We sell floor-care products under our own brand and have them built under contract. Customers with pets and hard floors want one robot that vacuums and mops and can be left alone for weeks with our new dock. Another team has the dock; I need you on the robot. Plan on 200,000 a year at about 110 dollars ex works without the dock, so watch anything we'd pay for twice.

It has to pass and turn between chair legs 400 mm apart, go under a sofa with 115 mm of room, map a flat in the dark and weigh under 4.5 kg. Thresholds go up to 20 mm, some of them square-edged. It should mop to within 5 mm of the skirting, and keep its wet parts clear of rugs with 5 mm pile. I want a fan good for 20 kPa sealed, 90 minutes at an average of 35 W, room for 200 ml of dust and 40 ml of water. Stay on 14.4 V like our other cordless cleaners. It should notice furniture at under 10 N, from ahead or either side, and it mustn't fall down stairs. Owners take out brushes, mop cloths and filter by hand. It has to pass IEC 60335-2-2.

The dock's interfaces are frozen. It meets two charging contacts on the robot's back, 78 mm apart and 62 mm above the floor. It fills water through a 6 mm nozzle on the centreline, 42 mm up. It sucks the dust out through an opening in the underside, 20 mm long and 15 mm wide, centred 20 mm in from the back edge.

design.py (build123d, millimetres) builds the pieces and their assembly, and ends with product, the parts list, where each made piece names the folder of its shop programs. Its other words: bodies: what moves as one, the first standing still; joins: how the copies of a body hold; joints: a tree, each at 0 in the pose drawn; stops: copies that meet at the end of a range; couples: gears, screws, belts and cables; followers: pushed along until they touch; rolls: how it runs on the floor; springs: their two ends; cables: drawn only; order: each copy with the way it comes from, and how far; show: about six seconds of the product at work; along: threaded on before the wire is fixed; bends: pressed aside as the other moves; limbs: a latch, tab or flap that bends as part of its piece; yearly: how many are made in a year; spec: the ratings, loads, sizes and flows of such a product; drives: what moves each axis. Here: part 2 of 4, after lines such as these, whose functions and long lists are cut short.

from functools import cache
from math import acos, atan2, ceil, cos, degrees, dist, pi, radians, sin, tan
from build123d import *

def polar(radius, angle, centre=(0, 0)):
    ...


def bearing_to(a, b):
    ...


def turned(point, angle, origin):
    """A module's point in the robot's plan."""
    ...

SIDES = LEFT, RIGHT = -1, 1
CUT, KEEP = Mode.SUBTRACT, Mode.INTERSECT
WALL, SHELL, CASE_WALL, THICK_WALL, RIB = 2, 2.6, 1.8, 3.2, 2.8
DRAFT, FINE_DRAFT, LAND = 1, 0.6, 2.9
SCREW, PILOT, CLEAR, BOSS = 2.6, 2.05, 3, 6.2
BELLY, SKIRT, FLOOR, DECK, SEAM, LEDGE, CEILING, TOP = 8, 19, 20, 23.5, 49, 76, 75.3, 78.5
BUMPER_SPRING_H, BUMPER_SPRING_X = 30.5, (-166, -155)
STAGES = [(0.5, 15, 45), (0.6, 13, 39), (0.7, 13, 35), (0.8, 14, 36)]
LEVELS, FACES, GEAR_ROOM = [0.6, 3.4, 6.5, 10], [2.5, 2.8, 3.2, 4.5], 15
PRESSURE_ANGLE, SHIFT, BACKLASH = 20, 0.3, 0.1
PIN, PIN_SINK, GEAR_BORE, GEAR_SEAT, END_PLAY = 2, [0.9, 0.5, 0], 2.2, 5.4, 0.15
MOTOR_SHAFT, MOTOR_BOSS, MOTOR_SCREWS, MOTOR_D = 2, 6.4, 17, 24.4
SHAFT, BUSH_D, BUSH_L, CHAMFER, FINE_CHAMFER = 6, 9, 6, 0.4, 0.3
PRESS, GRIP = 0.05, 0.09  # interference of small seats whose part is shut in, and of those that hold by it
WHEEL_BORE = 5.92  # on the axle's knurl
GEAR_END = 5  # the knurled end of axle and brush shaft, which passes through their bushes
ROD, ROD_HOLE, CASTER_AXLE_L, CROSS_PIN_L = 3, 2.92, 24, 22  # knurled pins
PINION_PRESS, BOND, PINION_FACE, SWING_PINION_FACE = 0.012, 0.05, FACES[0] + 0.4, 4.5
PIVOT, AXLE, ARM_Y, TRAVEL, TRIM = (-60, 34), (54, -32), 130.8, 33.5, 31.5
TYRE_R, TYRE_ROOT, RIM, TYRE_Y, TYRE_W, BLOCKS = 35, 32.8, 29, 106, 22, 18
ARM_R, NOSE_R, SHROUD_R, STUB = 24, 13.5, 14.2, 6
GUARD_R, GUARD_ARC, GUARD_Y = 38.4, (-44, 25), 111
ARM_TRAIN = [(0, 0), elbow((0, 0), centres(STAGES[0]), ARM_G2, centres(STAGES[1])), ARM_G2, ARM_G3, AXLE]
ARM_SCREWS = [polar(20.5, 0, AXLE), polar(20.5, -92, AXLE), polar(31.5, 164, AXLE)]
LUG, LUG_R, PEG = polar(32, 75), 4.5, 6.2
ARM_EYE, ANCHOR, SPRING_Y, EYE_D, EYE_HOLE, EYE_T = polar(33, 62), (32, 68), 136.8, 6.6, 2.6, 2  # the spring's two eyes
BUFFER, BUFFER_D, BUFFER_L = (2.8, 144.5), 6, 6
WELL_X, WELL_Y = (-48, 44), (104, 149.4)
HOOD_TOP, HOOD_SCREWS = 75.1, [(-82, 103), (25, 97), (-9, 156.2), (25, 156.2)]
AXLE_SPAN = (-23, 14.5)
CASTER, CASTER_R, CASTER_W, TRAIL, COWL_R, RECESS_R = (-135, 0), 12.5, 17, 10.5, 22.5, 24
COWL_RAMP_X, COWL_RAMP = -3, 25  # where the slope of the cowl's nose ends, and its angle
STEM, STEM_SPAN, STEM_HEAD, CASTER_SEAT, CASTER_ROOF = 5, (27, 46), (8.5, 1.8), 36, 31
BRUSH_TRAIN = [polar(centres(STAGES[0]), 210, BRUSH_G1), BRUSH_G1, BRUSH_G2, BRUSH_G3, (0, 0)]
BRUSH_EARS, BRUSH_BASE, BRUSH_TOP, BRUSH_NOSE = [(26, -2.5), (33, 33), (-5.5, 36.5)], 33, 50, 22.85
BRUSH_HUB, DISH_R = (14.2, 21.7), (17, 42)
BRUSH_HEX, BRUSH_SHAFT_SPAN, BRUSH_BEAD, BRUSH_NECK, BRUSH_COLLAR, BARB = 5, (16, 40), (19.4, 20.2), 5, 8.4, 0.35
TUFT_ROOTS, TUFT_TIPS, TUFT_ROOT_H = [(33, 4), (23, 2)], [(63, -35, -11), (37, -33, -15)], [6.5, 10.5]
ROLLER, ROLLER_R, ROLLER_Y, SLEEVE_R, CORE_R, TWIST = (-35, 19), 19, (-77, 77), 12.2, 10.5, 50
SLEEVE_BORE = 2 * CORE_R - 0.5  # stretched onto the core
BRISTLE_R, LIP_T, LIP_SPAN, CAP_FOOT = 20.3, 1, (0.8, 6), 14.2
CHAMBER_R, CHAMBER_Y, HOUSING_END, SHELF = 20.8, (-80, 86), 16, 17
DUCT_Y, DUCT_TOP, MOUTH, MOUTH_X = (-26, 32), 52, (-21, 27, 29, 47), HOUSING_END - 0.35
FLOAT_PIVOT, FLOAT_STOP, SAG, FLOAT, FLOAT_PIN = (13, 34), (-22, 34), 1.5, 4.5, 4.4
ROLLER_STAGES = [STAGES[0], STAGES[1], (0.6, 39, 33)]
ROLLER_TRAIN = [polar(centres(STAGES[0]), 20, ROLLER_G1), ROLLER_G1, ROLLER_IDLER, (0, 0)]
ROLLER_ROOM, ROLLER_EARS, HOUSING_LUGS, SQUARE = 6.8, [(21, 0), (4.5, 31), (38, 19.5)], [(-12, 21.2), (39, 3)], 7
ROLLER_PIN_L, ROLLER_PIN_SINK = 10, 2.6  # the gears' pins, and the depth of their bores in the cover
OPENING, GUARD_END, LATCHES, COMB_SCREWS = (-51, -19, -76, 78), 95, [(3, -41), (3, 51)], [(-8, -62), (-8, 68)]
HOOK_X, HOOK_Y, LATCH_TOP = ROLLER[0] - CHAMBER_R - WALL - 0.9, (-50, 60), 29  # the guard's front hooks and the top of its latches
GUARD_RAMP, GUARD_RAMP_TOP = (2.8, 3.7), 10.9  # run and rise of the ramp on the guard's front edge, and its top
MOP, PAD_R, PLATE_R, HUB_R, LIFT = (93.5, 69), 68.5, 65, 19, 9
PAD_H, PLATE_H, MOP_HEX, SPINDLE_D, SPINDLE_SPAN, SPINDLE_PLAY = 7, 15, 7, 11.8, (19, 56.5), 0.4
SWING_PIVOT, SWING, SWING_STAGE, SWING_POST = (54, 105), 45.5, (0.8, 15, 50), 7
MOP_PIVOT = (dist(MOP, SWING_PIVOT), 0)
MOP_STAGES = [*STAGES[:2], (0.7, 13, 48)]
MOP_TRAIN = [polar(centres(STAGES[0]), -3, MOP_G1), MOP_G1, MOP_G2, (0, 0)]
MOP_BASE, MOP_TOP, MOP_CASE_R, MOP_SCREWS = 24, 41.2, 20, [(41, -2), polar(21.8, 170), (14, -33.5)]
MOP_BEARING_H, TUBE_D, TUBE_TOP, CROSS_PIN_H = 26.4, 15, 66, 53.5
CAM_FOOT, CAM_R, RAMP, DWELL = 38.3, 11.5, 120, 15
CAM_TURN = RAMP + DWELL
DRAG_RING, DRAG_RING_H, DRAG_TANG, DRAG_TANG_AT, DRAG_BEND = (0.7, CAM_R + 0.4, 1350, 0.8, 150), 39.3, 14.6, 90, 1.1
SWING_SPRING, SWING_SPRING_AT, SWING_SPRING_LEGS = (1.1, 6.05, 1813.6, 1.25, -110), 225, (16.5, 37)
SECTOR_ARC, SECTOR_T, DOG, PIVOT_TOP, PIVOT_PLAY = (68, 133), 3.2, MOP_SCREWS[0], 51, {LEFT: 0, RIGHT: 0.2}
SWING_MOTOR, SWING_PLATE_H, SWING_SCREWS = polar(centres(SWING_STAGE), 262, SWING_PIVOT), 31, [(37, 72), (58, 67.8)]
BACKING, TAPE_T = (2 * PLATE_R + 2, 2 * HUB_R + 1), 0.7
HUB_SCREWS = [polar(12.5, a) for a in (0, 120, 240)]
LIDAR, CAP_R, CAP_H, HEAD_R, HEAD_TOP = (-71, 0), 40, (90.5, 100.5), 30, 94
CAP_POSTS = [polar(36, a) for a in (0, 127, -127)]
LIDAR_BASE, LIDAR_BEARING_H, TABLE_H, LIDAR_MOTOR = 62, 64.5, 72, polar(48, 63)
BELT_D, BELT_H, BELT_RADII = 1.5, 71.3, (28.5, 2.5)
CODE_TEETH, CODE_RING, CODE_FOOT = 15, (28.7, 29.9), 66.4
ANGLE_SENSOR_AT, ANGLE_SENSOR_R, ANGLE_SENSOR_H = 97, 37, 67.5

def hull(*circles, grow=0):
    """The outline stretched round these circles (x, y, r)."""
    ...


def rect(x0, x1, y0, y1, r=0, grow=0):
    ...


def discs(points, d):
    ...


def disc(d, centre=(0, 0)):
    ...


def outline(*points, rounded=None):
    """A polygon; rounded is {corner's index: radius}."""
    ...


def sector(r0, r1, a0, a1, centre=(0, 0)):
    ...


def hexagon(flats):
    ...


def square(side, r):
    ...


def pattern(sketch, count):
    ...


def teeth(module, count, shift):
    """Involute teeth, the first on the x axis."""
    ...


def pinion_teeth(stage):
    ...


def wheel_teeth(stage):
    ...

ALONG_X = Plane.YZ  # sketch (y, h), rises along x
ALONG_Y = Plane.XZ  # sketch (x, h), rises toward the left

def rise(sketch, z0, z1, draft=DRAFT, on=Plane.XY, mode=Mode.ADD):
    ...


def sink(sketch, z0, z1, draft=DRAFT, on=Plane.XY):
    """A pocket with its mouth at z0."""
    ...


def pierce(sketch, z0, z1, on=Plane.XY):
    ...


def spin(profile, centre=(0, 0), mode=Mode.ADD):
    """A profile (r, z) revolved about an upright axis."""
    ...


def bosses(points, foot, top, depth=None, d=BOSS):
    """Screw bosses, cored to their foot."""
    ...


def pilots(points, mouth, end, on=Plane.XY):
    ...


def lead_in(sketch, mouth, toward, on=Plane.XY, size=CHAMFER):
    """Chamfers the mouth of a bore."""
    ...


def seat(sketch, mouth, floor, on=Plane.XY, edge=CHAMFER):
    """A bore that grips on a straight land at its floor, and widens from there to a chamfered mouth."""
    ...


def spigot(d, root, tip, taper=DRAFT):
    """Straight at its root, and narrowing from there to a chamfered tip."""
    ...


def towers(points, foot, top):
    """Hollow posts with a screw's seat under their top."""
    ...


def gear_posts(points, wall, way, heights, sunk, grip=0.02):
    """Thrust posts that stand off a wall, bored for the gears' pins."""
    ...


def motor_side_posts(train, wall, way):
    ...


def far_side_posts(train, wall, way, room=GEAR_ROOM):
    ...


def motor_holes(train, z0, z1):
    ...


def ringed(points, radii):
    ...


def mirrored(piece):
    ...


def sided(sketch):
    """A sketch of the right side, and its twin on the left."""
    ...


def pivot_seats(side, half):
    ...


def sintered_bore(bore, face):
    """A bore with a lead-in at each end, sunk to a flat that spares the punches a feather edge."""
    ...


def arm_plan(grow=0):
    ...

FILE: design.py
def make_left_arm():
    back, journal, boss_end = -CASE_WALL, WELL_Y[0] + 0.3 - ARM_Y, -11.8
    with BuildPart() as p:
        rise(arm_plan() + hull((0, 0, NOSE_R - 1), (*LUG, LUG_R)) + sector(ARM_R - 1, GUARD_R, *GUARD_ARC, AXLE), back, 0, 0)
        rise(arm_plan(), 0, GEAR_ROOM, FINE_DRAFT)
        sink(arm_plan(-CASE_WALL), GEAR_ROOM, 0, FINE_DRAFT)
        rise(sector(GUARD_R - CASE_WALL, GUARD_R, *GUARD_ARC, AXLE), back, GUARD_Y - ARM_Y, FINE_DRAFT)  # mudguard
        rise(hull((0, 0, NOSE_R - 1), (*LUG, LUG_R)) - arm_plan(-1), 0, 1.4, 0)
        rise(disc(PEG, LUG), 0, 13, FINE_DRAFT)  # the arm's lower stop, which carries the spring's eye
        eye = hull((*LUG, PEG / 2 - 0.4), (*ARM_EYE, EYE_D / 2))
        rise(eye - disc(EYE_HOLE, ARM_EYE), SPRING_Y - ARM_Y - EYE_T / 2, SPRING_Y - ARM_Y + EYE_T / 2, 0)
        sink(hull((*LUG, PEG / 2 - 0.1), (*ARM_EYE, EYE_D / 2 + 0.3)) - disc(PEG + 0.4, LUG), 1.4, back, -FINE_DRAFT)  # the core's way to the eye
        sink(disc(2.6, LUG), back, 6, FINE_DRAFT)
        # the motor's shroud is the inner pivot
        rise(disc(2 * SHROUD_R + 2.4), 0, journal, FINE_DRAFT)
        rise(disc(2 * SHROUD_R), journal, journal - 2.8, 0)
        sink(disc(MOTOR_D + 0.9), journal - 2.8, back, FINE_DRAFT)
        motor_holes(ARM_TRAIN, back, 0)
        motor_side_posts(ARM_TRAIN, 0, 1)
        # the axle's two bushes
        rise(disc(BUSH_D + 4.2, AXLE), 0, LEVELS[3] - END_PLAY, FINE_DRAFT)
        rise(disc(BUSH_D + 4.2, AXLE), back, boss_end, FINE_DRAFT)
        seat(disc(BUSH_D - PRESS, AXLE), boss_end, boss_end + BUSH_L)
        seat(disc(BUSH_D - PRESS, AXLE), LEVELS[3] - END_PLAY, LEVELS[3] - END_PLAY - BUSH_L)
        sink(disc(SHAFT + 1.6, AXLE), LEVELS[3], boss_end, FINE_DRAFT)
        bosses(ARM_SCREWS, 0, GEAR_ROOM, d=BOSS - 0.4)
    return p.part


def make_left_arm_cover():
    face = GEAR_ROOM + WALL
    with BuildPart() as p:
        rise(arm_plan(), GEAR_ROOM, face, 0)
        rise(arm_plan(-3.2), face, face + 0.3, 0)
        rise(disc(17, AXLE) + (hull((*ARM_TRAIN[3], 13.5), (*ARM_TRAIN[2], 12.5))), face, face + 0.6, 0)  # blister over the gears
        rise(disc(8.5, AXLE), face, face + 1.2, 0)
        rise(disc(STUB + 4), face, WELL_Y[1] - ARM_Y - 0.2, 0)
        rise(disc(STUB), face, WELL_Y[1] - ARM_Y + WALL, 0)  # outer pivot
        sink(disc(2.6), GEAR_ROOM, face + 2.3)
        far_side_posts(ARM_TRAIN, GEAR_ROOM, -1)
        pierce(discs(ARM_SCREWS, 5.8), face - 1, face + 1)
        pierce(discs(ARM_SCREWS, CLEAR), GEAR_ROOM, face)
    return p.part


def make_right_arm():
    return mirrored(make_left_arm())


def make_right_arm_cover():
    return mirrored(make_left_arm_cover())


def make_axle():
    """Knurled at both ends, for the wheel and its gear. The gear is pressed down to the shoulder."""
    with BuildPart() as p:
        rise(disc(SHAFT), AXLE_SPAN[0], LEVELS[3], 0)
        rise(disc(GEAR_END), LEVELS[3], AXLE_SPAN[1], 0)
        chamfer([p.edges().filter_by(GeomType.CIRCLE).sort_by(Axis.Z)[end] for end in (0, -1)], CHAMFER)
    return p.part


def make_wheel():
    hub = ARM_Y - TYRE_Y - 12
    with BuildPart() as p:
        rise(disc(2 * RIM + 0.4), 0, TYRE_W, FINE_DRAFT)
        sink(disc(2 * RIM - 4.2), TYRE_W, WALL, FINE_DRAFT)
        rise(disc(SHAFT + 5.6), WALL, hub, FINE_DRAFT)
        rise(pattern(rect(SHAFT / 2 + 1.5, RIM - 1.5, -0.8, 0.8), 6), WALL, hub - 2, FINE_DRAFT)
        seat(disc(WHEEL_BORE), hub, ARM_Y - TYRE_Y + AXLE_SPAN[0])
    return p.part


def make_tyre():
    """Two rows of staggered blocks, each block of the outer row over two sipes. It is moulded onto the rim."""
    step, middle = 360 / BLOCKS, TYRE_W / 2
    block = lambda at: sector(TYRE_ROOT - 1, TYRE_R, at - 0.215 * step, at + 0.215 * step)
    sipe = outline((30.2, 0.6), (32.4, 0.6), (32.4, 1.6), (31.2, 1.6), (31.2, 3.2), (30.2, 3.2))
    with BuildPart() as p:
        rise(disc(2 * TYRE_ROOT), middle, TYRE_W, FINE_DRAFT)
        rise(disc(2 * TYRE_ROOT), middle, 0, FINE_DRAFT)
        rise(pattern(block(0), BLOCKS), middle, TYRE_W, FINE_DRAFT)
        rise(pattern(block(step / 2), BLOCKS), middle, 0, FINE_DRAFT)
        sink(disc(2 * RIM + 0.4), 0, TYRE_W, FINE_DRAFT)
        pierce(pattern(sided(sipe), BLOCKS), TYRE_W, TYRE_W - 2)
    return p.part


def arm_top(angle):
    return PIVOT[1] + turned(AXLE, angle, (0, 0))[1] + ARM_R


DROP_SWITCH = (PIVOT[0] + LUG[0] + LUG_R + 10.3, ARM_Y - 4.9, 68.7)
BUFFER_TOP = arm_top(TRIM) + BUFFER_L - 0.2


def wheel_hood(side):
    """Closes the wheel's well and the arm's pivots, and carries the spring's anchor, the buffer, both stops and the drop switch."""
    (inner, outer), foot, lean = WELL_Y, PIVOT[1], 0.45
    on = lambda points: [(x, side * y) for x, y in points]
    section = lambda w: outline(*[(side * y, h) for y, h in ((inner - w, foot), (inner - w + lean, HOOD_TOP - WALL + w), (142 + 0.4 * w, HOOD_TOP - WALL + w), (outer + w - lean, 67 + 0.4 * w), (outer + w, foot))])
    peg_x, buffer, (eye_x, eye_h) = PIVOT[0] + LUG[0] + PEG / 2, on([BUFFER]), ANCHOR
    across = lambda x0, x1, half, r=0: rect(x0, x1, side * SPRING_Y - half, side * SPRING_Y + half, r)
    with BuildPart() as room:
        rise(section(0), -90, 60, 0, ALONG_X)
        rise(rect(-95, WELL_X[1], -200, 200), foot, HOOD_TOP, FINE_DRAFT, mode=KEEP)
        sink(discs(buffer, BUFFER_D + 0.2), BUFFER_TOP, HOOD_TOP, -FINE_DRAFT)  # leaves the buffer's post
    with BuildPart() as p:
        rise(section(WALL), -90, 60, 0, ALONG_X)
        rise(outline((-79, foot), (WELL_X[1] + WALL, foot), (WELL_X[1] + WALL - lean, HOOD_TOP), (-53, HOOD_TOP), (-77, 52)), -200, 200, 0, ALONG_Y, KEEP)
        pierce(outline((-66, foot), (-65.5, 40), (-56, 46), (-53, HOOD_TOP + 1), (-90, HOOD_TOP + 1), (-90, foot)), -side * 120, -side * 160, ALONG_Y)
        add(room.part, mode=CUT)
        pierce(outline((-53, HOOD_TOP + 1), (-53, HOOD_TOP - 3), (-90, HOOD_TOP - 3), (-90, HOOD_TOP + 1)), -side * 100, -side * 160, ALONG_Y)
        ears = [hull((*q, 3.6), (*root, 3.6)) for q, root in zip(HOOD_SCREWS, [(-80, inner - 3.8), (25, inner - 4), (-9, outer + 4), (25, outer + 4)])]
        rise(sided(Sketch() + ears) & rect(-100, 100, 0, side * 200), foot, foot + WALL, 0)
        pierce(discs(on(HOOD_SCREWS), CLEAR), foot, foot + WALL)
        pivot_seats(side, 1)
        sink(discs(buffer, BUFFER_D - 3), HOOD_TOP, BUFFER_TOP + WALL, FINE_DRAFT)
        rise(rect(peg_x - 0.15, peg_x + 7, side * 141.6, side * 143.6), HOOD_TOP - 1.5, PIVOT[1] + LUG[1] - 2, FINE_DRAFT)  # lower stop
        rise(rect(BUFFER[0] + 4.5, BUFFER[0] + 8, side * 141.6, side * 143.6), HOOD_TOP - 1.5, arm_top(TRAVEL) - 0.45, FINE_DRAFT)  # upper stop
        bosses(on([DROP_SWITCH[:2]]), HOOD_TOP - WALL, DROP_SWITCH[2], HOOD_TOP - DROP_SWITCH[2])
        # the spring is hooked on through a slot that lays both its eyes open
        pierce(across(-49, eye_x + 4.5, 4.6, 1), HOOD_TOP - WALL - 1, HOOD_TOP)
        rise(across(eye_x + 4.6, WELL_X[1] + 0.5, EYE_D / 2) - across(eye_x + 6.6, WELL_X[1] + 1, EYE_D / 2 - 1.6), HOOD_TOP - 1, eye_h - EYE_T / 2, FINE_DRAFT)
        sink(across(eye_x, eye_x + 4.9, 3.6), HOOD_TOP, eye_h + EYE_T / 2, FINE_DRAFT)
        rise(across(eye_x - EYE_D / 2, eye_x + 6, EYE_D / 2 - 0.2, 3) + across(eye_x + 1, eye_x + 6, EYE_D / 2 - 0.2) - discs(on([(eye_x, SPRING_Y)]), EYE_HOLE), eye_h - EYE_T / 2, eye_h + EYE_T / 2, 0)
    return p.part


def make_left_hood():
    return wheel_hood(LEFT)


def make_right_hood():
    return wheel_hood(RIGHT)


def coil(outer, wire, length):
    with BuildPart() as p:
        rise(disc(outer) - disc(outer - 2 * wire), 0, length, 0)
    return p.part


# Coil springs: outside, wire, active coils, free and fitted length
SPRING_EYE = turned(ARM_EYE, 0, PIVOT)
# In trim each wheel spring pulls 17 N, with its initial tension, and presses its tyre down with 10.5 N. The buffer (20 N/mm) bears the rest,
# so the body keeps its height within 0.3 whether the mops press or are lifted. The lengths are those inside the hooks, where these bear in the eyes.
WHEEL_SPRING = (8.5, 1, 48, 62, dist(SPRING_EYE, ANCHOR) - EYE_HOLE)
BUMPER_SPRING = (6, 0.45, 6, 14.5, BUMPER_SPRING_X[1] - BUMPER_SPRING_X[0])
MOP_SPRING = (8.4, 0.5, 5, 26, TUBE_TOP - SPINDLE_SPAN[1])


def make_wheel_spring():
    return coil(*WHEEL_SPRING[:2], WHEEL_SPRING[4])


def make_bumper_spring():
    return coil(*BUMPER_SPRING[:2], BUMPER_SPRING[4])


def make_mop_spring():
    return coil(*MOP_SPRING[:2], MOP_SPRING[4])


# ---------------------------------------------------------------- caster
def under_cowl_ramp(wall):
    foot = polar(wall, 90 - COWL_RAMP, (COWL_RAMP_X, BELLY - 0.5))
    front, back = polar(COWL_R, 180 - COWL_RAMP, foot), polar(5, -COWL_RAMP, foot)
    return outline(front, (front[0], back[1]), back)


def make_caster_cowl():
    """Its nose carries on the belly's ramp, and leads a threshold under the wheel."""
    slot, roof = CASTER_W / 2 + 0.6, 2 * CASTER_R + 1
    bowl = lambda w: outline((0, BELLY - 0.5 + w), (COWL_R - 3 - 0.8 * w, BELLY - 0.5 + w), (COWL_R - w, roof - 2), (0, roof - 2), rounded={1: 5 - w})
    with BuildPart() as hollow:
        spin(bowl(WALL))
        pierce(under_cowl_ramp(WALL), -COWL_R, COWL_R, ALONG_Y)
    with BuildPart() as p:
        spin(bowl(0))
        add(hollow.part, mode=CUT)
        rise(rect(-6, 30, -slot - 2.3, slot + 2.3, 3), BELLY, roof + WALL, FINE_DRAFT)
        spin(outline((0, BELLY - 0.5), (COWL_R - 3, BELLY - 0.5), (COWL_R, roof - 2), (COWL_R - 0.5, roof + WALL), (0, roof + WALL), rounded={1: 5}), mode=KEEP)
        pierce(under_cowl_ramp(0), -COWL_R, COWL_R, ALONG_Y)
        sink(rect(-3.8, 32, -slot - 0.2, slot + 0.2, 1), BELLY - 1, roof, FINE_DRAFT)
        rise(disc(STEM + 5), roof + WALL, CASTER_SEAT, FINE_DRAFT)
        seat(disc(STEM - GRIP), CASTER_SEAT, STEM_SPAN[0])
        pierce(disc(ROD_HOLE, (TRAIL, CASTER_R)), -30, 30, ALONG_Y)
    return p.part


def knurled_pin(length):
    with BuildPart() as p:
        rise(disc(ROD), -length / 2, length / 2, 0)
        chamfer(p.edges().filter_by(GeomType.CIRCLE), CHAMFER)
    return p.part


def make_caster_axle():
    """Knurled where it stands in the cowl's cheek."""
    return knurled_pin(CASTER_AXLE_L)


def make_caster_wheel():
    half = CASTER_W / 2
    with BuildPart() as p:
        with BuildSketch(Plane.XZ):
            with BuildLine():
                tread = ThreePointArc((CASTER_R - 2.2, -half), (CASTER_R, 0), (CASTER_R - 2.2, half))
                Polyline(tread @ 1, (1.7, half), (1.6, 0), (1.7, -half), tread @ 0)
            make_face()
        revolve(axis=Axis.Z)
        for way in (1, -1):
            sink(disc(2 * CASTER_R - 7.6) - disc(7), way * half, way, 3)
    return p.part


def make_caster_stem():
    with BuildPart() as p:
        rise(disc(STEM), *STEM_SPAN, 0)
        rise(disc(STEM_HEAD[0]), STEM_SPAN[1], STEM_SPAN[1] + STEM_HEAD[1], 0)
        chamfer(p.edges().sort_by(Axis.Z)[0], CHAMFER)
    return p.part


# ---------------------------------------------------------------- side brush
def brush_plan(grow=0):
    return hull(*ringed(BRUSH_TRAIN, (13.6, 14.4, 15, 15.6, 10.5)), grow=grow)


def make_brush_case():
    floor = BRUSH_TOP - GEAR_ROOM
    with BuildPart() as p:
        rise(brush_plan(), BRUSH_BASE, BRUSH_TOP, FINE_DRAFT)
        sink(brush_plan(-CASE_WALL), BRUSH_TOP, floor, FINE_DRAFT)
        rise(disc(BUSH_D + 3.8), BRUSH_BASE, BRUSH_NOSE, FINE_DRAFT)
        rise(disc(BUSH_D + 5.2), BRUSH_BASE, BRUSH_BASE - 3, 0)
        seat(disc(BUSH_D - PRESS), BRUSH_NOSE, BRUSH_NOSE + BUSH_L)
        seat(disc(BUSH_D - PRESS), floor, floor - BUSH_L + 0.35)
        pierce(disc(SHAFT + 1.2), BRUSH_NOSE, floor)
        far_side_posts(BRUSH_TRAIN, floor, 1)
        bosses(BRUSH_EARS, BRUSH_BASE, BRUSH_TOP, 7.5)
        pilots(BRUSH_EARS, BRUSH_BASE, BRUSH_BASE + 7.5)
    return p.part


def make_brush_cover():
    with BuildPart() as p:
        rise(brush_plan() + discs(BRUSH_EARS, BOSS + 0.6), BRUSH_TOP, BRUSH_TOP + CASE_WALL, 0)
        motor_holes(BRUSH_TRAIN, BRUSH_TOP, BRUSH_TOP + CASE_WALL)
        motor_side_posts(BRUSH_TRAIN, BRUSH_TOP, -1)
        pierce(discs(BRUSH_EARS, CLEAR), BRUSH_TOP, BRUSH_TOP + CASE_WALL)
    return p.part


def make_brush_shaft():
    """Knurled for its gear. The brush goes onto the hexagon and snaps behind the bead, and the collar takes that push into the lower bush."""
    (low, top), collar = BRUSH_SHAFT_SPAN, BRUSH_HUB[1]
    with BuildPart() as p:
        rise(disc(SHAFT), BRUSH_BEAD[0], top - FACES[3], 0)
        rise(disc(GEAR_END), top - FACES[3], top, 0)
        chamfer(p.edges().sort_by(Axis.Z)[-1], CHAMFER)
        rise(disc(BRUSH_COLLAR), collar, BRUSH_NOSE - END_PLAY, 0)
        pierce(disc(SHAFT + 1) - disc(BRUSH_NECK), BRUSH_BEAD[1], collar)
        rise(hexagon(BRUSH_HEX), BRUSH_BEAD[0], low, 0)
    return p.part


def make_side_brush():
    """A domed hub and one curved arm that droops to its two tufts."""
    jaw, floor, root, catch = SHAFT / 2, BRUSH_SHAFT_SPAN[0], BRUSH_SHAFT_SPAN[0] + 0.4, BRUSH_BEAD[1]
    (low, top), spine = BRUSH_HUB, [(4, 4, 3.6), (11, 9, 3), (19, 10, 3), (27, 8, 3), (*TUFT_ROOTS[0], 3.4)]
    plan = Sketch() + [hull(a, b) for a, b in zip(spine, spine[1:])] + hull((17, 9, 2.8), (*TUFT_ROOTS[1], 3.2))
    with BuildPart() as arm:
        rise(plan, 0, top, FINE_DRAFT)
        spin(outline((2, 20.4), (8, 20.4), (40, 8.4), (40, 3.9), (8, 15.9), (2, 15.9)), mode=KEEP)
    with BuildPart() as p:
        spin(outline((0, low), (8.3, low), (8.5, 20), (8.4, top), (0, top), rounded={1: 4}))
        add(arm.part)
        sink(disc(13.4) - disc(9), top, 17.5, 3)
        sink(disc(SHAFT + 0.2), top, BRUSH_BEAD[0] - 0.1, FINE_DRAFT)
        seat(hexagon(BRUSH_HEX + 0.1), BRUSH_BEAD[0] - 0.1, floor, edge=0)
        # two jaws, cut free, each with a barb that slopes both ways: the brush goes on and comes off by hand
        sink(sided(rect(-2.4, 2.4, 1.5, 5.2)), top, root, FINE_DRAFT)
        with BuildPart(mode=Mode.PRIVATE) as jaws:
            for side in SIDES:
                rise(outline(*[(side * (jaw + u), h) for u, h in ((0, root), (1.3, root), (1.2, top), (0.1, top), (-BARB, catch + 0.7), (-BARB, catch + 0.5), (0, catch))]), -2, 2, 0, ALONG_X)
            rise(rect(-1.3, 1.3, -6, 6), root, top, FINE_DRAFT, mode=KEEP)
        add(jaws.part)
        sink(sided(rect(-1.5, 1.5, jaw - 1, jaw + 0.2)), low, catch, FINE_DRAFT)  # windows for the steel under the barbs
        for point, height in zip(TUFT_ROOTS, TUFT_ROOT_H):
            seat(disc(3 - GRIP, point), 0, height + 2.4, edge=0)
    return p.part


def tuft(k):
    """Nylon bristles in a ferrule, upright at the origin."""
    tip = Vector(*TUFT_TIPS[k]) - Vector(*TUFT_ROOTS[k], TUFT_ROOT_H[k])
    across, start = Plane((0, 0, 0), z_dir=tip), Vector(0, 0, -1.6)
    with BuildPart() as p:
        rise(disc(3), -3, 2.4, 0)
        for u, v in [(0, 0), *[polar(1, a) for a in range(10, 370, 60)]]:
            spread = across.x_dir * u + across.y_dir * v
            way = tip + spread * (3.2 - k) - start
            add(Solid.make_cylinder(0.42, way.length, Plane(start + spread * 0.9, z_dir=way)))
    return p.part


# ---------------------------------------------------------------- roller
def from_roller(point):
    return (point[0] - ROLLER[0], point[1] - ROLLER[1])


def housing_section(grow):
    """Chamber and rear shelf, seen from the left."""
    (x, h), r, lean = ROLLER, CHAMBER_R + grow, 0.2
    with BuildSketch() as s:
        with BuildLine():
            arch = ThreePointArc(*(polar(r, a, ROLLER) for a in (179, 90, 1)))
            Polyline(arch @ 1, (x + r + 0.04, SHELF + grow), (HOUSING_END - WALL + grow - lean, SHELF + grow), (HOUSING_END - WALL + grow, BELLY), (x - r - lean, BELLY), arch @ 0)
        make_face()
    return s.sketch


def make_roller_housing():
    left, right = (-y for y in CHAMBER_Y)
    duct = lambda w: outline((ROLLER[0] - 8 - w, 36), (ROLLER[0] + 16 - w, DUCT_TOP - WALL + w), (MOUTH_X - WALL + w - 0.42, DUCT_TOP - WALL + w), (MOUTH_X - WALL + w, BELLY + 4), (ROLLER[0], BELLY + 4))
    lugs = [turned(q, 0, ROLLER) for q in HOUSING_LUGS]
    with BuildPart() as hood:
        rise(duct(WALL), -50, 50, 0, ALONG_Y)
        rise(rect(-70, 30, *DUCT_Y), BELLY, DUCT_TOP + 1, FINE_DRAFT, mode=KEEP)
    with BuildPart() as throat:
        rise(duct(0), -50, 50, 0, ALONG_Y)
        rise(rect(-70, 30, *DUCT_Y, 0, -WALL), BELLY, DUCT_TOP + 1, FINE_DRAFT, mode=KEEP)
    with BuildPart() as p:
        rise(housing_section(WALL), left, right, 0, ALONG_Y)
        add(hood.part)
        for end, way in ((left, -1), (right, 1)):
            with BuildPart(mode=Mode.PRIVATE) as lug:
                rise(Sketch() + [hull((x, h, 3), (x, h - 5, 3.15)) for x, h in lugs], end, end + way * 10, 0, ALONG_Y)
                rise(rect(-70, 30, -end - 8.3, -end + 8.3), BELLY, DUCT_TOP, FINE_DRAFT, mode=KEEP)
            add(lug.part)
            pilots(lugs, end, end + way * 7, ALONG_Y)
        rise(housing_section(0), left + 1, right - 1, 0, ALONG_Y, CUT)
        add(throat.part, mode=CUT)
        pierce(rect(*MOUTH, 3), HOUSING_END - 4, HOUSING_END + 1, ALONG_X)
        rise(discs(COMB_SCREWS, BOSS), SHELF + WALL, SHELF + 7.4, FINE_DRAFT)
        sink(discs(COMB_SCREWS, PILOT + 0.15), SHELF, SHELF + 6, FINE_DRAFT)
        rise(Sketch() + [rect(HOOK_X, HOOK_X + 1.6, y - 3, y + 3) for y in HOOK_Y], BELLY, SHELF + WALL, FINE_DRAFT)
        pierce(Sketch() + [latch_window(*q) for q in LATCHES], SHELF, SHELF + WALL)
    return p.part


def latch_window(x, y):
    way = 1 if y > 0 else -1
    return rect(x - 5.3, x + 5.3, y - way * 7.8, y + way * 0.8)


def make_guard():
    x0, x1, y0, y1 = OPENING
    low, cap = BELLY - WALL, CHAMBER_Y[1] + WALL + 0.3
    front, catch = ROLLER[0] - CHAMBER_R - WALL - 0.2, SHELF + WALL + 0.05
    tip, ends = (front - GUARD_RAMP[0], low + GUARD_RAMP[1]), (CHAMBER_Y[0] + 0.3, GUARD_END)
    with BuildPart() as p:
        rise(rect(front, HOUSING_END, *ends, 2), low, BELLY, 0)
        rise(rect(tip[0], front + 2, *ends), low, BELLY, 0)
        rise(rect(tip[0], front - 0.2, *ends), BELLY, GUARD_RAMP_TOP, 0)
        sink(rect(*OPENING, 3), low, BELLY, -38)
        pierce(rect(ROLLER[0] - 7, ROLLER[0] + 7, CHAMBER_Y[0], CHAMBER_Y[0] + 1.8), low, BELLY)
        rise(rect(x1 + LIP_T, x1 + LIP_T + 1.6, y0, y1), low, low - 2.9, 0)  # carries the rubber lip
        rise(rect(x1 + 4.6, x1 + 6.2, y0, y1), BELLY, SHELF - 2.2)  # closes the chamber under the comb
        pierce(Sketch() + [rect(LATCHES[0][0] - 3.5, LATCHES[0][0] + 3.5, y - 5, y + 5, 1) for y in (-64, 5, 74)], low, low + 0.6)
        pierce(rect(x1 + 5, x1 + 6, CHAMBER_Y[0] + 3, GUARD_END - 7), low, low + 0.4)  # the line behind the opening
        # cradle and stop for the roller's end cap
        rise(rect(ROLLER[0] - 1, ROLLER[0] + 1, cap - 3.5, cap + 0.5), BELLY, ROLLER[1] - CAP_FOOT / 2 - 0.1)
        rise(rect(ROLLER[0] - 5, ROLLER[0] + 5, cap, cap + 2), BELLY, ROLLER[1])
        # two hooks over the ribs on the housing's front wall
        for y in HOOK_Y:
            with BuildPart(mode=Mode.PRIVATE) as hook:
                rise(outline(*[(HOOK_X + u, h) for u, h in ((-1.8, BELLY), (-0.1, BELLY), (-0.25, catch), (0.9, catch), (0.88, catch + 0.5), (-0.5, catch + 3), (-1.55, catch + 3))]), -y - 4, -y + 4, 0, ALONG_Y)
                rise(rect(HOOK_X - 4, HOOK_X + 4, y - 3, y + 3), BELLY, catch + 3, FINE_DRAFT, mode=KEEP)
            add(hook.part)
            pierce(rect(HOOK_X - 0.1, HOOK_X + 2.5, y - 4, y + 4), low, GUARD_RAMP_TOP)
        pierce(outline((front, low), tip, (tip[0], low)), -ends[0], -ends[1], ALONG_Y)  # the ramp on which it rides up a threshold
        # two hairpin latches; their free ends lie in the finger holes, and let go when squeezed 3.3 toward each other with 6 N
        for x, y in LATCHES:
            way = 1 if y > 0 else -1
            pierce(rect(x - 7, x + 7, y - way * 9, y + way * 17, 1), low, low + 0.6)
            pierce(rect(x - 6, x + 6, y - way * 5.2, y + way * 14), low, BELLY)
            hairpin = [(-7.4, BELLY), (-5.2, BELLY), (-4.95, LATCH_TOP - 2), (-1.45, LATCH_TOP - 2), (-1.2, low), (0.9, low), (0.7, catch), (1.5, catch), (1.48, catch + 0.5), (0.65, catch + 3), (0.55, LATCH_TOP), (-7, LATCH_TOP)]
            with BuildPart(mode=Mode.PRIVATE) as latch:
                rise(outline(*[(y + way * u, h) for u, h in hairpin], rounded={2: 1.5, 3: 1.5, 10: 3.4, 11: 3.4}), x - 6, x + 6, 0, ALONG_X)
                rise(rect(x - 5, x + 5, y - 10, y + 10), low, LATCH_TOP, FINE_DRAFT, mode=KEEP)
            add(latch.part)
    return p.part


LIP = (*OPENING[2:], *LIP_SPAN)


def make_guard_lip():
    """Rubber; it wipes the floor behind the roller, and stops the grit that this flings back."""
    with BuildPart() as p:
        rise(rect(*LIP, 0.5), 0, LIP_T, 0)
    return p.part


def make_comb():
    """Teeth that lean toward the middle from both sides and reach 1 into the bristles, and the floor of the duct."""
    tip, root, low = ROLLER[0] + ROLLER_R + 0.2, -12, SHELF - 1.8
    middle = sum(DUCT_Y) / 2
    tooth = lambda y, way: outline((root + 0.5, y - 1.5), (root + 0.5, y + 1.5), (tip, y - way * 1.5 + 0.5), (tip, y - way * 1.5 - 0.5))
    with BuildPart() as p:
        rise(rect(root, -4, COMB_SCREWS[0][1] - 5, COMB_SCREWS[1][1] + 5, 1) + [tooth(middle + way * (4 + 5 * k), way) for way in SIDES for k in range(12)], low, SHELF, 0)
        rise(outline((root + 4, low), (root + 7, low), (MOUTH_X - 2.6, MOUTH[2] - 2.2), (MOUTH_X - 2.6, MOUTH[2]), (root + 4, SHELF)), -DUCT_Y[0] - 2.6, -DUCT_Y[1] + 2.6, 0, ALONG_Y)
        pierce(discs(COMB_SCREWS, CLEAR), low, SHELF)
    return p.part


def end_plan():
    """An end plate: it closes the housing and reaches back to the float's pivot."""
    return hull((0, 0, 11), (-19.5, -8, 3), (-2, 2, CHAMBER_R), (*HOUSING_LUGS[0], 4), (*from_roller(FLOAT_PIVOT), 4.5), (HOUSING_END - ROLLER[0] - 3, -8, 3)) & rect(-30, 60, BELLY - ROLLER[1] + 0.2, 40)


def float_pin(point, face):
    """A hollow post out to the wheel well's wall, with the pin that lies in it."""
    wall = WELL_Y[0] - WALL - 0.5 - face
    rise(disc(8, point), 0, wall, FINE_DRAFT)
    rise(disc(FLOAT_PIN, point), wall, wall + 2.6, 0)
    sink(disc(4.4, point), -CASE_WALL, wall - 1.5, FINE_DRAFT)


def roller_plan(grow=0):
    return hull(*ringed(ROLLER_TRAIN, (14.5, 14.4, 15, 13)), grow=grow)


def make_roller_case():
    with BuildPart() as p:
        rise(end_plan() + roller_plan() + discs(ROLLER_EARS, BOSS + 0.6), -CASE_WALL, 0, 0)
        rise(roller_plan(), 0, ROLLER_ROOM, FINE_DRAFT)
        rise(rect(-19.5, HOUSING_END - ROLLER[0] - 3, BELLY - ROLLER[1] + 0.2, BELLY - ROLLER[1] + 2), 0, ROLLER_ROOM - 0.2, FINE_DRAFT)  # closes the belly beside the guard
        sink(roller_plan(-CASE_WALL), ROLLER_ROOM, 0, FINE_DRAFT)
        rise(disc(24.6), 0, 3, 0)  # seat of a 6801 bearing
        rise(disc(24.6), -CASE_WALL, -3.2, 0)
        seat(disc(21 - GRIP), 3, -2)
        pierce(disc(18), -3.2, 0)
        motor_holes(ROLLER_TRAIN, -CASE_WALL, 0)
        gear_posts(ROLLER_TRAIN[1:3], 0, 1, [LEVELS[0] - END_PLAY] * 2, PIN_SINK[0])
        bosses(ROLLER_EARS, 0, ROLLER_ROOM, ROLLER_ROOM + 0.6)
        float_pin(from_roller(FLOAT_PIVOT), CASE_WALL - CHAMBER_Y[0])
        pierce(discs(HOUSING_LUGS, CLEAR), -CASE_WALL, 0)
    return p.part

def make_roller_cover():
    with BuildPart() as p:
        rise(roller_plan() + discs(ROLLER_EARS, BOSS + 0.6), ROLLER_ROOM, ROLLER_ROOM + WALL, 0)
        rise(discs(ROLLER_TRAIN[1:3], GEAR_SEAT), ROLLER_ROOM + WALL, ROLLER_ROOM + ROLLER_PIN_SINK + 1, 0)
        gear_posts(ROLLER_TRAIN[1:3], ROLLER_ROOM, -1, [ROLLER_ROOM - LEVELS[1] - FACES[1] - END_PLAY] * 2, ROLLER_PIN_SINK)
        rise(disc(6), ROLLER_ROOM, LEVELS[1] + FACES[1] + END_PLAY, 0)
        pierce(discs(ROLLER_EARS, CLEAR), ROLLER_ROOM, ROLLER_ROOM + WALL)
    return p.part


def make_roller_end_plate():
    with BuildPart() as drawn:
        rise(end_plan(), -CASE_WALL, 0, 0)
        pierce(rect(-CAP_FOOT / 2, CAP_FOOT / 2, -20, CAP_FOOT / 2, 2.8) + discs(HOUSING_LUGS, CLEAR), -CASE_WALL, 0)
        for point in (FLOAT_PIVOT, FLOAT_STOP):
            float_pin(from_roller(point), CASE_WALL + CHAMBER_Y[1])
    return mirrored(drawn.part)


def make_idler():
    """Its hub fills the case's depth: 1.4 MPa on the greased pin at rated torque."""
    hub = LEVELS[0] - LEVELS[1]
    with BuildPart() as p:
        rise(wheel_teeth(STAGES[1]), 0, FACES[1], 0)
        rise(disc(GEAR_SEAT + 0.6), 0, hub, 0)
        pierce(disc(GEAR_BORE), hub, FACES[1])
    return p.part


def make_roller_gear():
    """Its hub runs in the bearing and has the square socket for the roller."""
    module, _, count = ROLLER_STAGES[2]
    with BuildPart() as p:
        rise(teeth(module, count, SHIFT), LEVELS[1], LEVELS[1] + FACES[1], 0)
        rise(disc(14), LEVELS[1], 3, 0)
        spigot(12 + GRIP, 3, -2.6)
        sink(square(SQUARE + 0.3, 1.2), -2.6, LEVELS[1] + 0.8, FINE_DRAFT)
    return p.part


ROLLER_L = ROLLER_Y[1] - ROLLER_Y[0]


def make_roller_core():
    """z from the idle end, which takes a 688 bearing, to the square drive end."""
    with BuildPart() as p:
        rise(disc(2 * CORE_R), 0, ROLLER_L, FINE_DRAFT)
        rise(square(SQUARE, 1.2), ROLLER_L, ROLLER_L + 7.5, FINE_DRAFT)
        seat(disc(16 - GRIP), 0, 5)
        sink(disc(14.6), 5, ROLLER_L - 2.2, FINE_DRAFT)
        sink(disc(3.6), ROLLER_L - 2.2, ROLLER_L + 6, FINE_DRAFT)
    return p.part


def vee(sketch, inset=0):
    """The sketch swept from the roller's middle to both ends, on helices of opposite hand."""
    for face in sketch.faces():
        for way in (1, -1):
            add(Solid.extrude_linear_with_rotation(Pos(Z=ROLLER_L / 2) * face, (0, 0, ROLLER_L / 2), (0, 0, way * (ROLLER_L / 2 - inset)), way * TWIST))


def make_roller_sleeve():
    """Rubber, with four V vanes that move the dirt to the middle."""
    with BuildPart() as p:
        rise(disc(2 * SLEEVE_R), 1.3, ROLLER_L - 1.3, 0)
        vee(Sketch() + [Rot(Z=a - TWIST / 2) * outline((SLEEVE_R - 1, -1), (tip, -0.5), (tip, 0.5), (SLEEVE_R - 1, 1)) for a, tip in ((0, ROLLER_R - 0.1), (180, ROLLER_R - 0.1), (45, 15.5), (225, 15.5))], 2)
        sink(disc(SLEEVE_BORE), 0, ROLLER_L, FINE_DRAFT)
    return p.part


def bristle_row():
    """A V of nylon tufts, set at 45 degrees on their backing strip."""
    count, reach = 14, ROLLER_L / 2 - 2
    with BuildPart() as p:
        vee(sector(SLEEVE_R + 0.04, SLEEVE_R + 2.2, -8, 8), 2)
        for way in (1, -1):
            for k in range(count):
                along = (k + 1.6) * reach / (count + 1.6)
                angle = TWIST * along / reach
                foot, lean = Vector(*polar(SLEEVE_R + 1.2, angle), ROLLER_L / 2 + way * along), Vector(*polar(1, angle), -way)
                add(Solid.make_cone(0.9, 1.1, (BRISTLE_R - SLEEVE_R - 1.2) / sin(pi / 4) - 1.1, Plane(foot, z_dir=lean)), clean=False)
    return p.part


def make_roller_cap():
    """z from the roller's idle end; its square foot stands in the end plate's notch."""
    end = ROLLER_Y[1] - CHAMBER_Y[1] - WALL
    with BuildPart() as p:
        rise(disc(21), -0.5, -2, 0)  # hair shield
        rise(disc(10), -0.5, 0, 0)
        spigot(8 + GRIP, 0, 5)
        rise(square(CAP_FOOT, 3), -2, end, FINE_DRAFT)
        sink(square(CAP_FOOT - 3.8, 1.2), end, -2, FINE_DRAFT)
        sink(disc(4.4), -2, 3.5, FINE_DRAFT)
    return p.part


# ---------------------------------------------------------------- mops
def mop_plan(grow=0):
    return hull(*ringed(MOP_TRAIN, (13.6, 14.4, 15, MOP_CASE_R)), (*MOP_PIVOT, 7), grow=grow)


def make_mop_case():
    """The gear case is also the swing arm. The foot of one screw boss is a dog: on the right the sector under the raised floor draws it in, on the left it keys the unit to the deck."""
    floor, step, reach = MOP_TOP - GEAR_ROOM, MOP_BASE + SECTOR_T, SWING_STAGE[0] * (SWING_STAGE[2] / 2 + 1.5)
    with BuildPart() as p:
        rise(mop_plan(), MOP_BASE, MOP_TOP, FINE_DRAFT)
        sink(mop_plan(-CASE_WALL), MOP_TOP, floor, FINE_DRAFT)
        rise(disc(2 * (reach + CASE_WALL), MOP_PIVOT) & mop_plan(-1), floor, step + CASE_WALL, 0)
        rise(disc(28), floor, MOP_BEARING_H + 4.5, FINE_DRAFT)  # seat of a 6802 bearing
        seat(disc(24 - GRIP), MOP_BEARING_H + 4.5, MOP_BEARING_H)
        pierce(disc(21.5), floor - 0.3, MOP_BEARING_H)
        pierce(disc(SPINDLE_D + 0.6), MOP_BASE, floor)
        rise(disc(SWING_POST + 4.6, MOP_PIVOT), step, MOP_TOP, FINE_DRAFT)
        sink(disc(SWING_POST + 0.2, MOP_PIVOT), MOP_BASE, MOP_TOP, FINE_DRAFT)
        far_side_posts(MOP_TRAIN, floor, 1)
        bosses(MOP_SCREWS, MOP_BASE, MOP_TOP, GEAR_ROOM)
        sink(disc(2 * reach, MOP_PIVOT), MOP_BASE, step, FINE_DRAFT)
        lead_in(disc(SWING_POST + 0.1, MOP_PIVOT), step, MOP_TOP)
        rise(disc(BOSS, DOG), step, MOP_BASE, FINE_DRAFT)
    return p.part


def make_swing_sector():
    """It turns freely on the pivot. The swing spring holds the case's dog against one end of its slot, and a knock on the disc runs the dog to the other."""
    r, home = dist(MOP_PIVOT, DOG), bearing_to(MOP_PIVOT, DOG) % 360
    ends = [polar(r, a, MOP_PIVOT) for a in (home, home - SWING)]
    top = MOP_BASE + SECTOR_T - 0.2
    with BuildPart() as p:
        rise((Pos(*MOP_PIVOT) * wheel_teeth(SWING_STAGE)) & sector(5, 30, *SECTOR_ARC, MOP_PIVOT), MOP_BASE, top, 0)
        rise(sector(5, r + 6, SECTOR_ARC[1] - 10, home + 30, MOP_PIVOT), MOP_BASE, top, 0)
        rise(disc(SWING_POST + 5, MOP_PIVOT), MOP_BASE, MOP_BASE + SECTOR_T, FINE_DRAFT)
        pierce(sector(r - BOSS / 2 - 0.02, r + BOSS / 2 + 0.02, home - SWING, home, MOP_PIVOT) + discs(ends, BOSS + 0.04), MOP_BASE, top)
        sink(disc(SWING_POST + 0.25, MOP_PIVOT), MOP_BASE, MOP_BASE + SECTOR_T, FINE_DRAFT)
        lead_in(disc(SWING_POST + 0.25, MOP_PIVOT), MOP_BASE, MOP_TOP)
    return p.part


def coil_path(sizes):
    """Half turns, or just under, of a wire wound upward from the x axis."""
    _, r, wrap, pitch, _ = sizes
    step = wrap / ceil(wrap / 180)
    return [Pos(Z=pitch * k * step / 360) * Rot(Z=k * step) * Edge.make_helix(pitch, pitch * step / 360, r) for k in range(ceil(wrap / 180))]


def wire_form(d, path):
    with BuildPart() as p:
        sweep(Plane(path[0] @ 0, z_dir=path[0] % 0) * disc(d), Wire(path))
    return p.part


def swing_spring_path():
    turns, (short, long) = coil_path(SWING_SPRING), SWING_SPRING_LEGS
    start, end = turns[0] @ 0, turns[-1] @ 1
    return [Edge.make_line(start - Vector(0, short), start), *turns, Edge.make_line(end, end + Vector(*polar(long, SWING_SPRING[2] + 90)))]


def make_swing_spring():
    """A torsion spring round the right unit's pivot. It swings the disc out with 0.14 to 0.08 N m, and yields to 3 N at the disc."""
    return wire_form(SWING_SPRING[0], swing_spring_path())


def make_mop_cover():
    face, roof, (wire, r, wrap, pitch, _) = MOP_TOP + CASE_WALL, TUBE_TOP + 2.5, DRAG_RING
    bore, collar, ceiling = 2 * CAM_R + 0.9, 2 * DRAG_TANG + 0.8, DRAG_RING_H + pitch * wrap / 360 + wire
    peg = turned((SWING_SPRING[1] + SWING_SPRING[0] / 2 + 1.8, 2.5 - SWING_SPRING_LEGS[0]), SWING_SPRING_AT, MOP_PIVOT)
    with BuildPart() as p:
        rise(mop_plan() + discs(MOP_SCREWS, BOSS + 0.4), MOP_TOP, face, 0)
        rise(disc(bore + 3.8), face, roof + CASE_WALL, FINE_DRAFT)
        rise(disc(10.6), roof, roof + 4.6, FINE_DRAFT)  # seat of a 683 bearing
        # room of the drag ring, and the slot for its tang
        rise(disc(collar), face, face + 1.4, 0)
        rise(disc(collar), MOP_TOP, CAM_FOOT, 0)
        sink(disc(2 * r + wire + 1.6), CAM_FOOT, ceiling, FINE_DRAFT)
        sink(Rot(Z=DRAG_TANG_AT) * rect(r, DRAG_TANG + 0.2, -0.55, 0.55), MOP_TOP, ceiling, FINE_DRAFT)
        sink(Rot(Z=DRAG_TANG_AT) * rect(r, collar, -0.55, 0.55), MOP_TOP, CAM_FOOT, -FINE_DRAFT)
        sink(disc(bore), ceiling, roof, FINE_DRAFT)
        seat(disc(7 - PRESS), roof, roof + 3, edge=FINE_CHAMFER)
        pierce(disc(5.4), roof, roof + 3.4)
        # the pivot's sleeve is the arbor of the swing spring, and the peg takes its leg
        rise(disc(SWING_POST + 3.2, MOP_PIVOT), face, PIVOT_TOP, FINE_DRAFT)
        sink(disc(SWING_POST - 0.15, MOP_PIVOT), MOP_TOP, PIVOT_TOP, FINE_DRAFT)
        rise(disc(3.6, peg), face, face + 4, FINE_DRAFT)
        motor_holes(MOP_TRAIN, MOP_TOP, face)
        motor_side_posts(MOP_TRAIN, MOP_TOP, -1)
        pierce(discs(MOP_SCREWS, CLEAR), MOP_TOP, face)
    return p.part


def make_mop_gear():
    """The output gear and its slotted tube. The bore has the spindle's taper, so it guides all along it, 21 to 30 mm."""
    low = MOP_TOP - LEVELS[2] - FACES[2]
    with BuildPart() as p:
        rise(wheel_teeth(MOP_STAGES[2]), low, low + FACES[2], 0)
        pierce(disc(28) - disc(17.6), low, low + 1.3)
        spigot(TUBE_D + GRIP, low, MOP_BEARING_H, 4)
        rise(disc(18), low + FACES[2], CAM_FOOT - 0.1, FINE_DRAFT)
        rise(disc(TUBE_D + 0.2), CAM_FOOT - 0.1, TUBE_TOP, FINE_DRAFT)
        sink(disc(SPINDLE_D + SPINDLE_PLAY + 2 * (TUBE_TOP - SPINDLE_SPAN[1] + LIFT) * tan(radians(FINE_DRAFT))), TUBE_TOP, MOP_BEARING_H, FINE_DRAFT)
        sink(rect(-9, 9, -1.85, 1.85), TUBE_TOP, CROSS_PIN_H - LIFT - 1.5, FINE_DRAFT)
    return p.part


def make_right_cam():
    """Two helical ramps between stops, each with a level rest at its top. The drag ring locks it while the reversed motor drives the cross pin up; forward, the pin runs down and takes it along."""
    low, rest, top = CROSS_PIN_H - LIFT - 1.75, CROSS_PIN_H - ROD / 2 - 0.02, CROSS_PIN_H + 2.5
    climb, margin = LIFT / RAMP, 7.5
    with BuildPart() as p:
        # a flange under the drag ring, and a lead-in that opens it
        spin(outline((0, CAM_FOOT), (CAM_R + 0.8, CAM_FOOT), (CAM_R + 0.8, CAM_FOOT + 0.6), (CAM_R + 0.06, CAM_FOOT + 0.6), (CAM_R - 0.12, top - 1.5), (CAM_R - 1, top), (0, top)))
        sink(disc(TUBE_D + 0.45), CAM_FOOT, top, -FINE_DRAFT)
        for start in (0, 180):
            path = Edge.make_helix(360 * climb, climb * (RAMP + 2 * margin), CAM_R, (0, 0, 0))
            cutter = sweep(Plane.XZ * rect(6, CAM_R + 0.3, 0, 16), path, is_frenet=True, mode=Mode.PRIVATE)
            add(Pos(Z=low - climb * margin) * Rot(Z=start - CAM_TURN - margin) * cutter, mode=CUT)
            pierce(sector(6, CAM_R + 0.6, start - DWELL, start + 2), rest, top + 1)
            for angle, foot, face in ((0, rest, 1.5), (-CAM_TURN, low - 0.6, -1.49)):
                sink(Rot(Z=start + angle) * rect(6, CAM_R + 0.9, 0, face), foot, top + 1, -DRAFT)  # stops
    return p.part


def make_left_cam():
    return mirrored(make_right_cam())


def make_drag_ring():
    """A greased wrap spring, the cam's one-way brake. Forward it opens and drags 0.02 N m (0.4 W); backward it winds tight and holds over 0.12, where the ramps ask 0.035."""
    knee = (DRAG_RING[1] + DRAG_BEND, 0)
    tang = [Edge.make_line((DRAG_TANG, -DRAG_BEND), polar(DRAG_BEND, 270, knee)), Edge.make_three_point_arc(*(polar(DRAG_BEND, a, knee) for a in (270, 225, 180)))]
    return wire_form(DRAG_RING[0], tang + coil_path(DRAG_RING))


def make_spindle():
    low, top = SPINDLE_SPAN
    with BuildPart() as p:
        rise(disc(SPINDLE_D), top, low, FINE_DRAFT)
        sink(hexagon(MOP_HEX + 0.3), low, low + 16, FINE_DRAFT)
        lead_in(hexagon(MOP_HEX + 0.25), low, top, size=FINE_CHAMFER)
        pierce(disc(6.1), low + 16, low + 19)
        sink(disc(6.6), top, low + 21, FINE_DRAFT)
        pierce(disc(ROD_HOLE, (0, CROSS_PIN_H)), -7, 7, ALONG_X)
    return p.part


def make_cross_pin():
    """Knurled in the spindle; its ends run in the tube's slots and on the cam."""
    return knurled_pin(CROSS_PIN_L)


def make_tube_cap():
    """Seat of the mop's spring, and journal of the upper bearing."""
    with BuildPart() as p:
        rise(disc(18), TUBE_TOP - 3, TUBE_TOP + 1.8, FINE_DRAFT)
        seat(disc(TUBE_D - 0.42), TUBE_TOP - 3, TUBE_TOP, edge=FINE_CHAMFER)
        rise(disc(7.1), TUBE_TOP, TUBE_TOP - 1.5, 5)
        rise(disc(4.2), TUBE_TOP + 1.8, TUBE_TOP + 2.5, 0)
        rise(disc(3 + PRESS), TUBE_TOP + 2.5, TUBE_TOP + 2.5 + LAND, 0)
        chamfer(p.edges().sort_by(Axis.Z)[-1], FINE_CHAMFER)
    return p.part


STEM_TOP = SPINDLE_SPAN[0] + 13.8


def make_mop_hub():
    """The disc's white centre and hexagon stem; the magnet holds a steel screw in its tip, and draws six ribs square against the spindle's end."""
    low = PAD_H + 1
    with BuildPart() as p:
        rise(disc(2 * HUB_R), PLATE_H, low)
        sink(disc(2 * HUB_R - 4), PLATE_H, low + CASE_WALL)
        rise(hexagon(MOP_HEX + 0.25), low + CASE_WALL, STEM_TOP, FINE_DRAFT)
        rise(pattern(rect(2, 5.7, -0.8, 0.8), 6), low + CASE_WALL, SPINDLE_SPAN[0], FINE_DRAFT)
        pilots([(0, 0)], STEM_TOP, low + 3.4)
        bosses(HUB_SCREWS, low + CASE_WALL, PLATE_H, 5.8)
    return p.part


def water_holes():
    return pattern(disc(6, polar(40, 15)) + sector(PLATE_R - 8, PLATE_R - 3.5, 5, 25), 12)


def make_mop_plate():
    with BuildPart() as p:
        rise(disc(2 * PLATE_R), PLATE_H, PLATE_H + 2.9, 3)
        pierce(disc(2 * PLATE_R - 5), PLATE_H + WALL, PLATE_H + 4)
        rise(pattern(rect(HUB_R, PLATE_R - 2, -0.7, 0.7), 12) + (disc(2 * HUB_R + 1.4) - disc(2 * HUB_R - 1.4)), PLATE_H + WALL, PLATE_H + 2.8, 0)
        pierce(disc(SPINDLE_D + 2) + discs(HUB_SCREWS, CLEAR), PLATE_H, PLATE_H + WALL)
        pierce(discs(HUB_SCREWS, 5.6), PLATE_H + WALL - 0.3, PLATE_H + WALL)
        # the water that drips on the plate reaches the pad through these
        pierce(water_holes(), PLATE_H, PLATE_H + WALL)
    return p.part


def hook_tape():
    """Glued under the plate; it leaves the water's holes open."""
    with BuildPart() as p:
        rise(disc(2 * PLATE_R - 2) - disc(BACKING[1] + 1), 0, TAPE_T, 0)
        pierce(water_holes(), 0, TAPE_T)
    return p.part


def make_pad_backing():
    """Loop cloth: it hooks onto the plate's tape, and the pile is sewn to it."""
    with BuildPart() as p:
        rise(disc(BACKING[0]) - disc(BACKING[1]), 0, 1.5 - TAPE_T, 0)
    return p.part


def mop_pile():
    top, weave = PLATE_H - 1.5, PAD_H + 2.6
    loops = [Solid.make_cone(2.2, 1.3, weave - PAD_H + 0.5, Plane((*polar(r, 360 * (k + r / 7) / round(r * 1.1)), weave + 0.5), z_dir=(0, 0, -1))) for r in range(25, 64, 6) for k in range(round(r * 1.1))]
    fringe = [Solid.make_cone(1.3, 1, 5, Plane((*polar(PAD_R - 5.2, a), h), z_dir=(*polar(1, a + 18 * (k % 3 - 1)), -0.35))) for h, shift in ((top - 1.4, 0), (weave + 0.5, 2.5)) for k in range(72) for a in [5 * k + shift]]
    with BuildPart() as p:
        rise(disc(2 * PAD_R - 8) - disc(2 * HUB_R + 3), weave, top, 0)
        add(loops + fringe, clean=False)
    return p.part


def swing_shaft(tight=0):
    return disc(3 - tight) & rect(-2, 1 - tight / 2, -2, 2)


def make_swing_pinion():
    """The flat drives it and retaining compound keeps it on, so no pressing force goes through the gear motor."""
    with BuildPart() as p:
        rise(pinion_teeth(SWING_STAGE), 0, SWING_PINION_FACE, 0)
        sintered_bore(swing_shaft(-BOND), SWING_PINION_FACE)
    return p.part


SWING_MOTOR_SCREWS = [polar(4.5, a, SWING_MOTOR) for a in (0, 180)]
SWING_PLATE_T = 1
SWING_PLATE_HOLES = [(SWING_MOTOR, 4.1), *[(q, 1.8) for q in SWING_MOTOR_SCREWS], *[(q, CLEAR) for q in SWING_SCREWS]]
SWING_PLATE = [(31.5, 64.8), (65, 64.8), (65, 72), (57, 85), (41, 85), (31.5, 76)]


def make_swing_plate():
    with BuildPart() as p:
        rise(outline(*SWING_PLATE, rounded=dict.fromkeys(range(6), 2)), 0, SWING_PLATE_T, 0)
        for point, d in SWING_PLATE_HOLES:
            pierce(disc(d, point), 0, SWING_PLATE_T)
    return p.part


# ---------------------------------------------------------------- lidar
LIDAR_SCREWS = [polar(8, a, LIDAR_MOTOR) for a in (153, -27)]
HEAD_SCREWS, RANGER_SCREWS = [(23, 0), (-23, 0)], [(0, 24), (0, -24)]
TABLE_TOP = TABLE_H + 1.6


def make_turret_cap():
    low, top = CAP_H
    with BuildPart() as p:
        spin(outline((0, low), (CAP_R, low), (CAP_R - 0.4, top), (0, top), rounded={2: 3}))
        spin(outline((0, low), (CAP_R - WALL, low), (CAP_R - WALL - 0.3, top - WALL), (0, top - WALL), rounded={2: 1}), mode=CUT)
        bosses(CAP_POSTS, top - WALL + 0.5, TOP, top - WALL - TOP, BOSS - 0.2)
    return p.part


def make_lidar_base():
    face = LIDAR_BASE + WALL
    with BuildPart() as p:
        rise(hull(*ringed(CAP_POSTS, [6] * 3), (0, 0, 23), (*LIDAR_MOTOR, 13)), LIDAR_BASE, face, 0)
        rise(disc(41), face, LIDAR_BEARING_H + 6, FINE_DRAFT)  # seat of a 6805 bearing
        seat(disc(37 - GRIP), LIDAR_BEARING_H + 6, LIDAR_BEARING_H)
        bosses([polar(ANGLE_SENSOR_R, ANGLE_SENSOR_AT)], face, ANGLE_SENSOR_H, ANGLE_SENSOR_H - LIDAR_BASE)
        pierce(disc(34), face, LIDAR_BEARING_H)
        towers(CAP_POSTS, LIDAR_BASE, CEILING)
        pierce(disc(MOTOR_BOSS + 0.2, LIDAR_MOTOR) + discs(LIDAR_SCREWS, 2.3) + disc(5), LIDAR_BASE, face)
    return p.part


def make_turntable():
    """Its rim is the large pulley. The teeth under it give each range its bearing and close the speed loop; the narrow one marks zero."""
    r, low, step = BELT_RADII[0], BELT_H - BELT_D / 2 - 0.2, 360 / CODE_TEETH
    with BuildPart() as p:
        rise(disc(2 * r + 0.04), low, TABLE_TOP)
        rise(disc(2 * r + 3), low, low - 1.2, 0)
        sink(disc(2 * r - 3), low - 1.2, TABLE_H)
        rise(Sketch() + [sector(*CODE_RING, k * step, (k + (0.5 if k else 0.25)) * step) for k in range(CODE_TEETH)], low - 1.2, CODE_FOOT, 2)
        rise(disc(28), TABLE_H, LIDAR_BEARING_H + 7, 0)
        spigot(25 + GRIP, LIDAR_BEARING_H + 7, LIDAR_BEARING_H + 1, 3)
        sink(disc(21), LIDAR_BEARING_H, TABLE_H)
        bosses(RANGER_SCREWS, TABLE_H, TABLE_H - 4.4, 6, BOSS - 0.8)
        pierce(discs(HEAD_SCREWS, CLEAR) + disc(5), TABLE_H, TABLE_TOP)
    return p.part


def make_lidar_head():
    """Dark, and clear to infrared."""
    with BuildPart() as p:
        rise(disc(2 * HEAD_R), TABLE_TOP, HEAD_TOP)
        sink(disc(2 * HEAD_R - 3.2), TABLE_TOP, HEAD_TOP - 1.6)
        bosses(HEAD_SCREWS, HEAD_TOP - 1.6, TABLE_TOP, d=BOSS - 0.8)
    return p.part


PULLEY_D, PULLEY_L, PULLEY_GROOVE, PULLEY_BORE = 7.5, 5, 1.7, MOTOR_SHAFT - 0.06


def make_pulley():
    bore, root, rim, end, groove = PULLEY_BORE / 2, BELT_RADII[1], PULLEY_D / 2, PULLEY_L / 2, PULLEY_GROOVE / 2
    half = [(bore, end), (rim, end - 0.1), (rim, groove + 0.4), (root, groove)]
    with BuildPart() as p:
        spin(outline(*half, *[(r, -z) for r, z in half[::-1]]))
    return p.part


def lidar_belt():
    path = hull((0, 0, BELT_RADII[0]), (*LIDAR_MOTOR, BELT_RADII[1]), grow=BELT_D / 2).wire()
    with BuildPart() as p:
        sweep(Plane(path @ 0, z_dir=path % 0) * disc(BELT_D), path)
    return p.part
